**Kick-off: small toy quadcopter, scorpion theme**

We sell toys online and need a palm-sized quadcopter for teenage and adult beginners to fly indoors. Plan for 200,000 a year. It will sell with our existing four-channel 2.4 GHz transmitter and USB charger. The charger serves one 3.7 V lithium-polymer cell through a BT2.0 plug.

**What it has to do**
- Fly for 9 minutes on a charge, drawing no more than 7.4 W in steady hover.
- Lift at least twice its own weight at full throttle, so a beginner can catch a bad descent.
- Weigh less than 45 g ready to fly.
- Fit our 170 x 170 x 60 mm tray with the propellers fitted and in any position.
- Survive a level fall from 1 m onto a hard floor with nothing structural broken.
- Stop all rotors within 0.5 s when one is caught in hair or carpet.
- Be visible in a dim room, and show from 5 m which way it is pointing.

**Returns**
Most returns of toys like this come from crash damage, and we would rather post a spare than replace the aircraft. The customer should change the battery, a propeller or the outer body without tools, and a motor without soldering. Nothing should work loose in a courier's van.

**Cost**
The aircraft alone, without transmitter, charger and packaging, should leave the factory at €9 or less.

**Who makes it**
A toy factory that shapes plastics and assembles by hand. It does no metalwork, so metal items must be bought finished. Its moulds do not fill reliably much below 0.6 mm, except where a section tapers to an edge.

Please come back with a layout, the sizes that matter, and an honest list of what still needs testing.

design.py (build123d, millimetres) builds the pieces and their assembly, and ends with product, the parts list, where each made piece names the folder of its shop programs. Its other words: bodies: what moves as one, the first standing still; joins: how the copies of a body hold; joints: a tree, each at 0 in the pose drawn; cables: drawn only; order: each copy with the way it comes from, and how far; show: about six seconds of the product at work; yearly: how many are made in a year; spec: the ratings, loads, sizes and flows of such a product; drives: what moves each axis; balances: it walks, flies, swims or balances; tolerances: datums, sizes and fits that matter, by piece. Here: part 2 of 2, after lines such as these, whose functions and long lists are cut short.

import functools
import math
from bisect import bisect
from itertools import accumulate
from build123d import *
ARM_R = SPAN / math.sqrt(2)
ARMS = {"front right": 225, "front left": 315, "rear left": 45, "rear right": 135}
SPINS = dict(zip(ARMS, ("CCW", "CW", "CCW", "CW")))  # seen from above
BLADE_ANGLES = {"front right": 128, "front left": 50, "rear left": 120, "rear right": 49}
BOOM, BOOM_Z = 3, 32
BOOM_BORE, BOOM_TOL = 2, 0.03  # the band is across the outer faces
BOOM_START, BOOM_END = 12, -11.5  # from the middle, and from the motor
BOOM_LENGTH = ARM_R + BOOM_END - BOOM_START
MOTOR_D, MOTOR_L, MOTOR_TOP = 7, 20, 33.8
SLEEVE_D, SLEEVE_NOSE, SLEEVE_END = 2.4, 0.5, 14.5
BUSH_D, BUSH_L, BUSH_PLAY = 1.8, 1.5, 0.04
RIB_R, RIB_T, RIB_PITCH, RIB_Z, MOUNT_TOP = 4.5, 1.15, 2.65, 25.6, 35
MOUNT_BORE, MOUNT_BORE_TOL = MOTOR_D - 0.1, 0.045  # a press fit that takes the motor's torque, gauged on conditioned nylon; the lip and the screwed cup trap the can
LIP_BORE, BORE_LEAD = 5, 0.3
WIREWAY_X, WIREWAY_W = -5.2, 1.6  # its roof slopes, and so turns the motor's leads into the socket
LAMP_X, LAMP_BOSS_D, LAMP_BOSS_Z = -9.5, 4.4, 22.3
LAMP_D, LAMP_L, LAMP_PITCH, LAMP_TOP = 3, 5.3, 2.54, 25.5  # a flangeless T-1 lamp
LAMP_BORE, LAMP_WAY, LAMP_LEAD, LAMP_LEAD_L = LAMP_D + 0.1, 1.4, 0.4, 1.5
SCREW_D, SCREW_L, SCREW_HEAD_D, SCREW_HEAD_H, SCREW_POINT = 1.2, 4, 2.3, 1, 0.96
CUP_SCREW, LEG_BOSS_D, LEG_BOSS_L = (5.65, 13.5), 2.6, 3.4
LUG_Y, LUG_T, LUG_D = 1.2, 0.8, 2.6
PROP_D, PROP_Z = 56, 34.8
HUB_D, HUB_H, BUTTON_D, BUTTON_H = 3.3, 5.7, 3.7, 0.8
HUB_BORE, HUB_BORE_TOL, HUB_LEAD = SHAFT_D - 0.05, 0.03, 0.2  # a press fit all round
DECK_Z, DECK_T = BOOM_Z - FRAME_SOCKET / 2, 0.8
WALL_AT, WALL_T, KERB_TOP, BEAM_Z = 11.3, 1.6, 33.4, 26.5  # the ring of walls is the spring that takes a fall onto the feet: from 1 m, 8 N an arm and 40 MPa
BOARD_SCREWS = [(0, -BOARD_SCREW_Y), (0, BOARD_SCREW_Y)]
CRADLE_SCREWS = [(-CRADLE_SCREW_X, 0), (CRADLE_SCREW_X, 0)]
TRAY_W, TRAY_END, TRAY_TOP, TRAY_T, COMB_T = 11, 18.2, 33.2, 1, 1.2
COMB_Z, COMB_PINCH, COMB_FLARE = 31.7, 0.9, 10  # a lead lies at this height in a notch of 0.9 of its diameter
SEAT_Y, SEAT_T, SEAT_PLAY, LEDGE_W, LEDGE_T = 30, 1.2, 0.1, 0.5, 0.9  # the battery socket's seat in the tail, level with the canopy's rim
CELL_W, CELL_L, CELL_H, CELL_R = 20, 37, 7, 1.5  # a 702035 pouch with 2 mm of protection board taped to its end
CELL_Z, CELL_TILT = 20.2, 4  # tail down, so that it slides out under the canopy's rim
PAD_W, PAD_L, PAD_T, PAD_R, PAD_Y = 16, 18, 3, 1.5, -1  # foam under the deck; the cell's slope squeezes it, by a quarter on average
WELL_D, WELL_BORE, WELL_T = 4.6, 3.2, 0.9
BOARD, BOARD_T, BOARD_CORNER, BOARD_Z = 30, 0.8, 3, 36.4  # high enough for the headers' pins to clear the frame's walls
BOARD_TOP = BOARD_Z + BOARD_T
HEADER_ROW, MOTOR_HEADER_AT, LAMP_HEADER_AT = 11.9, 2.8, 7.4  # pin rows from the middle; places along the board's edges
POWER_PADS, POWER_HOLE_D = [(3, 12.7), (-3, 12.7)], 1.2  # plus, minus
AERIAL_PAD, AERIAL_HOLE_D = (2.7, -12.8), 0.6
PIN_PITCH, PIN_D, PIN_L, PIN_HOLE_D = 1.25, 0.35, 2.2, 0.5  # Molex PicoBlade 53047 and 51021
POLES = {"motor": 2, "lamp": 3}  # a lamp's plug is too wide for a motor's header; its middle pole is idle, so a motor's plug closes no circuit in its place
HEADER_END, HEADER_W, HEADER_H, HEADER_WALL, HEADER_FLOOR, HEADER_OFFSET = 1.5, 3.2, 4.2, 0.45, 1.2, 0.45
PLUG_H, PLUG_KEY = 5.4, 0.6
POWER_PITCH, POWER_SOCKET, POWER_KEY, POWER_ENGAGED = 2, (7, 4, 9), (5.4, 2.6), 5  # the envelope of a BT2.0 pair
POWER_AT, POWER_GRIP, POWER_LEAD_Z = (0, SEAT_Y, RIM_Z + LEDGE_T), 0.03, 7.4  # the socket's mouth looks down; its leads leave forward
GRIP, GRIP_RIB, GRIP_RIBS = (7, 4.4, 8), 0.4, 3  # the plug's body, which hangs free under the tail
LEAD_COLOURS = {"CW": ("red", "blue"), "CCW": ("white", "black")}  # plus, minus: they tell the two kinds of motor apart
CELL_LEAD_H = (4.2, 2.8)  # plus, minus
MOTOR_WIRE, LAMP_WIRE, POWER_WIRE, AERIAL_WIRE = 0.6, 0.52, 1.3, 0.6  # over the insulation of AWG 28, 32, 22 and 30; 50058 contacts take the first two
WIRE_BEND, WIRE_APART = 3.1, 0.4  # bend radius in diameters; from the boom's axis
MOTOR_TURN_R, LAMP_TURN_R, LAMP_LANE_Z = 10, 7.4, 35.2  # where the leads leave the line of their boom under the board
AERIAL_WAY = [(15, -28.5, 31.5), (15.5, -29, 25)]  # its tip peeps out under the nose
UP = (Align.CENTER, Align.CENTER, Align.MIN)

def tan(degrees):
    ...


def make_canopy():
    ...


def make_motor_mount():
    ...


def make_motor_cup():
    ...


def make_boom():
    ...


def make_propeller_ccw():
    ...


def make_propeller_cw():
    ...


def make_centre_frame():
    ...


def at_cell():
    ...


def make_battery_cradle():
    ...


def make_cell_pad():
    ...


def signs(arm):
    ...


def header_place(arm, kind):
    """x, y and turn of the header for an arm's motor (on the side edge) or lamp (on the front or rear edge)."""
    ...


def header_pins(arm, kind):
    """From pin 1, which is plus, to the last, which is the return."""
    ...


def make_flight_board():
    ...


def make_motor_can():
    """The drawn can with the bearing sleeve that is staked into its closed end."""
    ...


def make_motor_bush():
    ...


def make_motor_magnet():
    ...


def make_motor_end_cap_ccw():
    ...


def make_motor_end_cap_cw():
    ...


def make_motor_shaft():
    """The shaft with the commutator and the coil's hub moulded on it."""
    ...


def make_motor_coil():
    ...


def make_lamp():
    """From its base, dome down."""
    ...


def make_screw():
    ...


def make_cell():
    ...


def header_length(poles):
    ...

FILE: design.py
def picoblade_header(poles):
    with BuildPart() as header:
        with Locations((0, HEADER_OFFSET, 0)):
            Box(header_length(poles), HEADER_W, HEADER_H, align=UP)
        with Locations((0, HEADER_OFFSET, HEADER_FLOOR)):
            Box(header_length(poles) - 2 * HEADER_WALL, HEADER_W - 2 * HEADER_WALL, HEADER_H, align=UP, mode=Mode.SUBTRACT)
            Box(PLUG_KEY, HEADER_W, HEADER_H, align=(Align.CENTER, Align.MIN, Align.MIN), mode=Mode.SUBTRACT)
        with Locations((0, 0, -PIN_L)):
            with GridLocations(PIN_PITCH, 0, poles, 1):
                Cylinder(PIN_D / 2, 2 * PIN_L + HEADER_FLOOR, align=UP)
    return header.part


def picoblade_plug(poles):
    with BuildPart() as plug:
        with Locations((0, HEADER_OFFSET, HEADER_FLOOR)):
            Box(header_length(poles) - 2 * HEADER_WALL, HEADER_W - 2 * HEADER_WALL, HEADER_H - HEADER_FLOOR, align=UP)
            Box(PLUG_KEY, HEADER_W / 2, HEADER_H - HEADER_FLOOR, align=(Align.CENTER, Align.MIN, Align.MIN))
        with Locations((0, HEADER_OFFSET, HEADER_H)):
            Box(header_length(poles), HEADER_W, PLUG_H - HEADER_H, align=UP)
        with GridLocations(PIN_PITCH, 0, poles, 1):
            Cylinder(PIN_D / 2, HEADER_FLOOR + PIN_L + 0.2, align=UP, mode=Mode.SUBTRACT)
    return plug.part


def make_header():
    return picoblade_header(POLES["motor"])


def make_plug():
    return picoblade_plug(POLES["motor"])


def make_three_pole_header():
    return picoblade_header(POLES["lamp"])


def make_three_pole_plug():
    return picoblade_plug(POLES["lamp"])


def power_key(start, grip=0):
    """The plug's nose, polarised by two bevels; heights are from the socket's mouth."""
    with BuildPart() as key:
        with BuildSketch(Plane.XY.offset(start)) as section:
            Rectangle(POWER_KEY[0] + grip, POWER_KEY[1] + grip)
            chamfer(section.vertices().group_by(Axis.Y)[-1], PLUG_KEY)
        extrude(amount=POWER_ENGAGED - start)
    return key.part


def make_power_socket():
    with BuildPart() as socket:
        Box(*POWER_SOCKET, align=UP)
        add(power_key(0), mode=Mode.SUBTRACT)
    return socket.part


def make_power_plug():
    shoulder = -LEDGE_T - SEAT_PLAY
    with BuildPart() as plug:
        add(power_key(shoulder, POWER_GRIP))
        chamfer(plug.faces().sort_by(Axis.Z)[-1].edges(), BORE_LEAD)
        with BuildSketch(Plane.XY.offset(shoulder)):
            RectangleRounded(*GRIP[:2], 2 * GRIP_RIB)
        extrude(amount=-GRIP[2])
        with BuildSketch(Plane.XZ):
            with Locations((0, shoulder - GRIP[2] / 2)):
                with GridLocations(GRIP[0], GRIP[2] / (GRIP_RIBS + 1), 2, GRIP_RIBS):
                    Circle(GRIP_RIB)
        extrude(amount=GRIP[1] / 2 - 2 * GRIP_RIB, both=True)
    return plug.part


# ================================================================ places
def at_arm(arm, x=0, z=0):
    return Rot(0, 0, ARMS[arm]) * Pos(ARM_R + x, 0, z)


def at_rotor(arm):
    return Pos(at_arm(arm, z=PROP_Z).position) * Rot(0, 0, BLADE_ANGLES[arm])


def at_motors(spin):
    return [at_arm(arm, z=MOTOR_TOP) for arm in ARMS if SPINS[arm] == spin]


def at_header(arm, kind):
    x, y, turn = header_place(arm, kind)
    return Location((x, y, BOARD_TOP), (0, 0, turn))


def along_arm(arm, x, side, z):
    """A point of an arm; side is measured toward the aircraft's x axis."""
    sx, sy = signs(arm)
    return (at_arm(arm, x, z) * Pos(0, -sx * sy * side, 0)).position


def arm_way(arm, x=0, y=0):
    return [round(v, 6) for v in (Rot(0, 0, ARMS[arm]) * Pos(x, y, 0)).position]


# ================================================================ wiring
def wire(d, colour, corners):
    """A wire that runs straight between the corners and is bent round each."""
    points, through = [Vector(c) for c in corners], []
    ways = [(b - a).normalized() for a, b in zip(points, points[1:])]
    stations = [(points[0], ways[0])]
    for corner, before, after in zip(points[1:], ways, ways[1:]):
        cut = WIRE_BEND * d * tan(before.get_angle(after) / 2)
        stations += [(corner - before * cut, before), (corner + after * cut, after)]
    for point, way in [*stations, (points[-1], ways[-1])]:
        if not through or math.dist(through[-1][1], tuple(point)) > d / 2:
            through.append(["frame", [round(v, 2) for v in point], [round(v, 3) for v in way]])
    return {"d": d, "finish": f"{colour} plastic", "through": through}


def over_edge(start, pin, out, d):
    """Corners from a point under the board straight out to its edge, up round it and down into a plug."""
    reach, top = 2 * WIRE_BEND * d, BOARD_TOP + PLUG_H
    edge = max(HEADER_ROW + reach, BOARD / 2 + d)
    rise = [edge * o or p for p, o in zip(start, out)]
    return [start, (*rise, start[2]), (*rise, top + reach / 2), (*pin, top + reach / 2), (*pin, top)]


def arm_wires(arm):
    """Two leads from the motor's cap and two from the lamp, through the boom to their plugs."""
    (sx, sy), mitre, wires = signs(arm), tan(45 / 2), []
    high, low, rise = BOOM_Z + WIRE_APART, BOOM_Z - WIRE_APART, WIREWAY_X + MOTOR_WIRE + 0.2
    cap, under = MOTOR_TOP - MOTOR_L, MOTOR_TOP - MOTOR_L - WIRE_BEND * MOTOR_WIRE
    colours = LEAD_COLOURS[SPINS[arm]]
    for pin, colour in zip(header_pins(arm, "motor"), colours):
        side = math.copysign(WIRE_APART, abs(pin[1]) - MOTOR_HEADER_AT)
        inner = along_arm(arm, MOTOR_TURN_R - ARM_R + side * mitre, side, high)
        wires.append(wire(MOTOR_WIRE, colour, [along_arm(arm, 0, side, cap), along_arm(arm, 0, side, under), along_arm(arm, rise, side, under), along_arm(arm, rise, side, high),
                                               inner, *over_edge((inner.X, pin[1], high), pin, (sx, 0), MOTOR_WIRE)]))
    for pin, colour, lead in zip(header_pins(arm, "lamp")[::2], ("red", "black"), (LAMP_PITCH / 2, -LAMP_PITCH / 2)):
        side = math.copysign(WIRE_APART, abs(pin[0]) - LAMP_HEADER_AT)
        inner = along_arm(arm, LAMP_TURN_R - ARM_R, side, low)
        wires.append(wire(LAMP_WIRE, colour, [along_arm(arm, LAMP_X + lead, 0, LAMP_TOP + LAMP_LEAD_L), along_arm(arm, LAMP_X + LAMP_LEAD + lead / 3, side, low), inner,
                                              *over_edge((inner.X, inner.Y, LAMP_LANE_Z), pin, (0, sy), LAMP_WIRE)]))
    return wires


def through_comb(pad):
    """Corners from a hole in the board, down into the tray and out through its notch."""
    x, y = pad
    return [(x, y, BOARD_TOP), (x, y, COMB_Z), (x, math.copysign(TRAY_END + 2, y), COMB_Z)]


def power_wires():
    """Board to socket, plus on the +x side; and plug to cell, in a loop that lets the plug come out."""
    (_, y, z), bend, wires = POWER_AT, WIRE_BEND * POWER_WIRE, []
    front, back, high = y - POWER_SOCKET[1] / 2, y + GRIP[1] / 2, z + POWER_LEAD_Z
    for pad, lead_h, colour in zip(POWER_PADS, CELL_LEAD_H, ("red", "black")):
        x = math.copysign(POWER_PITCH / 2, pad[0])
        wires.append(wire(POWER_WIRE, colour, [*through_comb(pad), (x, front - 2, high), (x, front, high)]))
        end = (at_cell() * Pos(2 * bend, CELL_L / 2, lead_h)).position
        wires.append(wire(POWER_WIRE, colour, [(0, back, end.Z), (0, back + bend, end.Z), (end.X, back + bend, end.Z), end]))
    return wires


if __name__ == "__main__":
    mount, cup, boom, ccw, cw = make_motor_mount(), make_motor_cup(), make_boom(), make_propeller_ccw(), make_propeller_cw()
    can, bush, magnet, shaft, coil = make_motor_can(), make_motor_bush(), make_motor_magnet(), make_motor_shaft(), make_motor_coil()
    cap_ccw, cap_cw, bush_places = make_motor_end_cap_ccw(), make_motor_end_cap_cw(), (SLEEVE_NOSE - BUSH_L, -SLEEVE_END)
    lamp, screw, header, plug = make_lamp(), make_screw(), make_header(), make_plug()
    lamp_header, lamp_plug = make_three_pole_header(), make_three_pole_plug()
    cup_screw = Location((CUP_SCREW[0], LUG_Y + LUG_T, CUP_SCREW[1]), (-90, 0, 0))
    assembly = Compound(children=[
        Location((0, 0, 0)) * make_centre_frame(),  # Centre frame-1
        Location((0, PAD_Y, DECK_Z - PAD_T)) * make_cell_pad(),  # Cell pad-1
        Location((0, 0, 0)) * make_battery_cradle(),  # Battery cradle-1
        *[Location((x, y, BEAM_Z - WELL_T), (180, 0, 0)) * screw for x, y in CRADLE_SCREWS],  # Cradle screw
        *[at_arm(arm, BOOM_START - ARM_R, BOOM_Z) * boom for arm in ARMS],  # Boom
        *[at_arm(arm) * mount for arm in ARMS],  # Motor mount
        *[at_arm(arm) * cup for arm in ARMS],  # Motor cup
        *[at_arm(arm) * cup_screw * screw for arm in ARMS],  # Cup screw
        *[at_arm(arm, LAMP_X, LAMP_TOP) * lamp for arm in ("front right", "front left")],  # Blue lamp
        *[at_arm(arm, LAMP_X, LAMP_TOP) * lamp for arm in ("rear left", "rear right")],  # Red lamp
        *[place * can for place in at_motors("CCW")],  # Motor can CCW
        *[place * Pos(0, 0, z) * bush for place in at_motors("CCW") for z in bush_places],  # Motor bush CCW
        *[place * magnet for place in at_motors("CCW")],  # Motor magnet CCW
        *[place * cap_ccw for place in at_motors("CCW")],  # Motor end cap CCW
        *[place * shaft for place in at_motors("CCW")],  # Motor shaft CCW
        *[place * coil for place in at_motors("CCW")],  # Motor coil CCW
        *[place * can for place in at_motors("CW")],  # Motor can CW
        *[place * Pos(0, 0, z) * bush for place in at_motors("CW") for z in bush_places],  # Motor bush CW
        *[place * magnet for place in at_motors("CW")],  # Motor magnet CW
        *[place * cap_cw for place in at_motors("CW")],  # Motor end cap CW
        *[place * shaft for place in at_motors("CW")],  # Motor shaft CW
        *[place * coil for place in at_motors("CW")],  # Motor coil CW
        at_rotor("front right") * ccw,  # Green propeller CCW-1
        at_rotor("front left") * cw,  # Green propeller CW-1
        at_rotor("rear left") * ccw,  # Black propeller CCW-1
        at_rotor("rear right") * cw,  # Black propeller CW-1
        Location((0, 0, BOARD_Z)) * make_flight_board(),  # Flight board-1
        *[Location((x, y, BOARD_TOP)) * screw for x, y in BOARD_SCREWS],  # Board screw
        *[at_header(arm, "motor") * header for arm in ARMS],  # Header
        *[at_header(arm, "motor") * plug for arm in ARMS],  # Plug
        *[at_header(arm, "lamp") * lamp_header for arm in ARMS],  # Three-pole header
        *[at_header(arm, "lamp") * lamp_plug for arm in ARMS],  # Three-pole plug
        at_cell() * make_cell(),  # Cell-1
        Location(POWER_AT) * make_power_socket(),  # Power socket-1
        Location(POWER_AT) * make_power_plug(),  # Power plug-1
        Location((0, 0, 0)) * make_canopy(),  # Canopy-1
    ])

MOTORS = {spin: f"coreless DC motor 0720 {spin} ({plus} plus, {minus} minus), 3.7 V 1.8 A, 14000 rpm/V" for spin, (plus, minus) in LEAD_COLOURS.items()}
MOTOR_PARTS = {"can": ("nickel", "steel", 1.4), "bush": ("bronze", "sintered bronze", 0.02), "magnet": ("dark grey", "neodymium", 1.3),
               "end cap": ("black plastic", "PA6", 0.08), "shaft": ("stainless steel", "stainless steel 420", 0.2), "coil": ("copper", "copper", 0.4)}
SCREW = {"bought": f"TAPPING {SCREW_D}x{SCREW_L}", "finish": "nickel"}
BLACK, GREEN = "#232427 plastic", "#55ee2a plastic"
PROPELLERS = dict(zip(ARMS, ("Green propeller CCW-1", "Green propeller CW-1", "Black propeller CCW-1", "Black propeller CW-1")))
LAMPS = dict(zip(ARMS, ("Blue lamp-1", "Blue lamp-2", "Red lamp-1", "Red lamp-2")))
NUMBERED = list(enumerate(ARMS, 1))
HEADERS = [f"{piece}-{k}" for piece in ("Header", "Three-pole header") for k, _ in NUMBERED]
PLUGS = [f"{piece}-{k}" for piece in ("Plug", "Three-pole plug") for k, _ in NUMBERED]
ABOVE, BELOW = [0, 0, 1], [0, 0, -1]


def motor_copies(arm, *parts):
    """The copies of these parts in an arm's motor."""
    k = [other for other in ARMS if SPINS[other] == SPINS[arm]].index(arm) + 1
    return [f"Motor {part} {SPINS[arm]}-{n}" for part in parts for n in ((2 * k - 1, 2 * k) if part == "bush" else (k,))]


def arm_steps(k, arm):
    """One arm is built aside and then pushed into the centre frame."""
    # The leads of lamp and motor go in ahead of them and out of the empty socket, so that boom and frame slide over all four in a straight line;
    # their crimp contacts are latched into the plugs afterwards.
    return [{"group": f"{arm} arm", "steps": [
        {"put": [f"Motor mount-{k}"]},
        {"put": [LAMPS[arm]], "from": BELOW, "travel": 10},
        {"put": motor_copies(arm, *MOTOR_PARTS), "from": BELOW, "travel": 40},
        {"put": [f"Motor cup-{k}"], "from": BELOW, "travel": 22},
        {"put": [f"Cup screw-{k}"], "from": arm_way(arm, y=1), "travel": 8},
        {"put": [f"Boom-{k}"], "from": arm_way(arm, x=-1), "travel": 12}]},
        {"put": [f"@{arm} arm"], "from": arm_way(arm, x=1), "travel": 14}]


def throttle(turns, seconds):
    return {"move": {f"{arm} rotor": 360 * n for arm, n in zip(ARMS, turns)}, "seconds": seconds, "steady": True}


product = {
    "name": "Scorpion toy quadcopter",
    "yearly": 200000,
    "pieces": {
        "Canopy": {"folder": "canopy", "material": "PVC", "finish": "#77787a plastic"},  # printed over each arm with its propeller's letter: H front right and rear left, X front left and rear right
        "Centre frame": {"folder": "centre_frame", "material": "PA6", "finish": BLACK},
        "Battery cradle": {"folder": "battery_cradle", "material": "PA6", "finish": BLACK},
        "Cell pad": {"folder": "cell_pad", "material": "foam", "finish": "dark grey foam"},  # soft polyurethane, self-adhesive
        "Boom": {"bought": f"pultruded carbon-fibre square tube {BOOM} x {BOOM} +-{BOOM_TOL}, bore {BOOM_BORE}, cut to {BOOM_LENGTH:.1f}", "finish": BLACK, "material": "carbon fibre", "grams": 0.34},
        "Motor mount": {"folder": "motor_mount", "material": "PA6", "finish": BLACK},
        "Motor cup": {"folder": "motor_cup", "material": "PA6", "finish": BLACK},
        "Green propeller CCW": {"folder": "propeller_ccw", "material": "PA6", "finish": GREEN},
        "Green propeller CW": {"folder": "propeller_cw", "material": "PA6", "finish": GREEN},
        "Black propeller CCW": {"folder": "propeller_ccw", "material": "PA6", "finish": BLACK},
        "Black propeller CW": {"folder": "propeller_cw", "material": "PA6", "finish": BLACK},
        "Flight board": {"folder": "flight_board", "material": "FR4", "finish": "green"},
        **{f"Motor {part} {spin}": {"bought": motor, "finish": finish, "material": material, "grams": grams}
           for spin, motor in MOTORS.items() for part, (finish, material, grams) in MOTOR_PARTS.items()},
        "Blue lamp": {"bought": "LED 3 mm blue, flangeless, 3 V 20 mA", "finish": "clear", "material": "epoxy", "grams": 0.08},
        "Red lamp": {"bought": "LED 3 mm red, flangeless, 2 V 20 mA", "finish": "clear", "material": "epoxy", "grams": 0.08},
        "Cell": {"bought": "lithium-polymer cell 702035, 3.7 V 330 mAh 25 C, 37 long with its protection circuit, 10 A cut-off", "finish": "aluminium", "grams": 9.5},
        "Header": {"bought": "Molex PicoBlade 53047-0210 header, 2 poles", "finish": "#efe9d8 plastic", "grams": 0.05},
        "Plug": {"bought": "Molex PicoBlade 51021-0200 plug, 2 poles, 2 A on AWG 28", "finish": "white plastic", "grams": 0.04},
        "Three-pole header": {"bought": "Molex PicoBlade 53047-0310 header, 3 poles", "finish": "#efe9d8 plastic", "grams": 0.07},
        "Three-pole plug": {"bought": "Molex PicoBlade 51021-0300 plug, 3 poles, 0.8 A on AWG 32", "finish": "white plastic", "grams": 0.05},
        "Power socket": {"bought": "BT2.0 battery socket on leads, right-angled, 2 poles, 9 A", "finish": "white plastic", "grams": 0.25},
        "Power plug": {"bought": "BT2.0 battery plug on leads, right-angled with moulded grip, 2 poles, 9 A", "finish": "white plastic", "grams": 0.4},
        "Cup screw": SCREW, "Cradle screw": SCREW, "Board screw": SCREW,
    },
    "bodies": {"frame": ["Centre frame-1"], **{f"{arm} rotor": [*motor_copies(arm, "shaft", "coil"), PROPELLERS[arm]] for arm in ARMS}},
    "joins": [
        *[join for k, arm in NUMBERED for join in (
            [f"Boom-{k}", "Centre frame-1", "press"], [f"Boom-{k}", f"Motor mount-{k}", "press"], [*motor_copies(arm, "can"), f"Motor mount-{k}", "press"],
            [LAMPS[arm], f"Motor mount-{k}", "press"], [PROPELLERS[arm], *motor_copies(arm, "shaft"), "press"], ["Canopy-1", f"Boom-{k}", "snap"])],
        *[[header, "Flight board-1", "solder"] for header in HEADERS],
        *[[plug, header, "press"] for plug, header in zip(PLUGS, HEADERS)],  # a friction lock that a hand undoes
        ["Power plug-1", "Power socket-1", "press"],  # held by its sprung contacts and pulled apart after each flight
        ["Power socket-1", "Centre frame-1", "snap"],
        ["Cell pad-1", "Centre frame-1", "glue"],
        ["Cell-1", "Battery cradle-1", "snap"],
    ],
    # each axis points the way that makes its working direction positive: diagonal rotors turn alike
    "joints": [{"name": f"{arm} rotor", "type": "hinge", "on": "frame", "moves": f"{arm} rotor", "at": [round(v, 3) for v in at_arm(arm, z=MOTOR_TOP).position],
                "axis": ABOVE if SPINS[arm] == "CCW" else BELOW} for arm in ARMS],
    # 14000 rpm/V is 0.68 mN m/A: 1.2 A lasting, 1.8 A peak, and 30000 rpm at that current on 3.7 V.
    # The propeller hovers at about 14000 rpm on 0.5 mN m (0.8 A at 55 % duty), and lifts 23 g at about 21000 and 1.8 A on a fresh cell.
    "drives": [{"joint": f"{arm} rotor", "by": motor_copies(arm, "can", "shaft"), "rated": 0.0008, "peak": 0.0012, "speed": 180000} for arm in ARMS],
    "balances": True,
    # the bores that grip can and shaft are held closer than a moulding's general tolerance
    "tolerances": {"Motor mount": {"features": [{"at": [0, 0, RIB_Z + RIB_PITCH + RIB_T / 2], "d": MOUNT_BORE, "size": [-MOUNT_BORE_TOL, MOUNT_BORE_TOL]}]},
                   **{copy.removesuffix("-1"): {"features": [{"at": [0, 0, HUB_H / 2], "d": HUB_BORE, "size": [-HUB_BORE_TOL, HUB_BORE_TOL]}]} for copy in PROPELLERS.values()}},
    # VBAT: the cell, 3.0 to 4.2 V, 2 A in hover and 7.3 A at most, through the power plug to J9; unplugging it is the stop.
    # +3V0: regulator U4, 40 mA, for the controller U1, the gyro and accelerometer U2, the radio U3 and the status lamps D5 and D6.
    # Motors 1 to 4: low-side switches Q1 to Q4 (5 A) with diodes D1 to D4, two-pole headers J1 to J4, a pair of leads in each boom.
    # Shunts R18 to R21 give U1 each motor's current, and every millisecond it holds that to 1.8 A by the duty, also from rest (a winding is 0.87 ohm):
    # under the plugs' 2 A, and in all under the cell's 8.25 A and its 10 A cut-off. A motor that stays at the limit on under 2 V for 0.3 s
    # is blocked, and all four stop until the throttle has been closed; by then its coil is under 10 K warmer.
    # Lamps 1 to 4: 8 mA each, through 91 ohm for the blue ones in front and 220 ohm for the red ones behind, switch Q5, pins 1 and 3 of the three-pole headers J5 to J8, the second pair in each boom. Aerial: a quarter-wave wire on J10.
    # Brakes: when a blocked motor has stopped all four, P-channel switches Q6 to Q9 short the windings, at 1.7 A or less. Their gates are pulled up to VBAT
    # and share one open-drain pin of U1, which pulls them down only once Q1 to Q4 are off. There are no encoders.
    "cables": [*[w for arm in ARMS for w in arm_wires(arm)], *power_wires(), wire(AERIAL_WIRE, "grey", [*through_comb(AERIAL_PAD), *AERIAL_WAY])],
    "order": [
        {"put": ["Centre frame-1"]},
        {"put": ["Cell pad-1"], "from": BELOW, "travel": 8},
        {"put": ["Battery cradle-1"], "from": BELOW, "travel": 12},
        {"put": ["Cradle screw-1", "Cradle screw-2"], "from": BELOW, "travel": 10},
        *[step for k, arm in NUMBERED for step in arm_steps(k, arm)],
        {"group": "board", "steps": [{"put": ["Flight board-1"]}, {"put": HEADERS, "from": ABOVE, "travel": 6}]},
        {"put": ["@board"], "from": ABOVE, "travel": 12},
        {"put": ["Power socket-1"], "from": ABOVE, "travel": 14},  # it comes on the board's leads
        {"put": ["Board screw-1", "Board screw-2"], "from": ABOVE, "travel": 12},
        {"put": PLUGS, "from": ABOVE, "travel": 8},
        {"put": ["Canopy-1"], "from": ABOVE, "travel": 25},
        {"put": list(PROPELLERS.values()), "from": ABOVE, "travel": 10},
        {"put": ["Cell-1"], "from": [0, 1, round(-tan(CELL_TILT), 5)], "travel": 75},
        {"put": ["Power plug-1"], "from": BELOW, "travel": 8},  # it comes on the cell's leads
    ],
    "show": [{"light": True, "seconds": 0.5}, throttle((1, 1, 1, 1), 1), throttle((5, 5, 5, 5), 1.5), throttle((8, 8, 10, 10), 1.5), throttle((13, 11, 15, 13), 1.5)],
    "spec": {"grams": 38, "volts": 3.7, "watts": 7.4, "run_hours": 0.15},
}
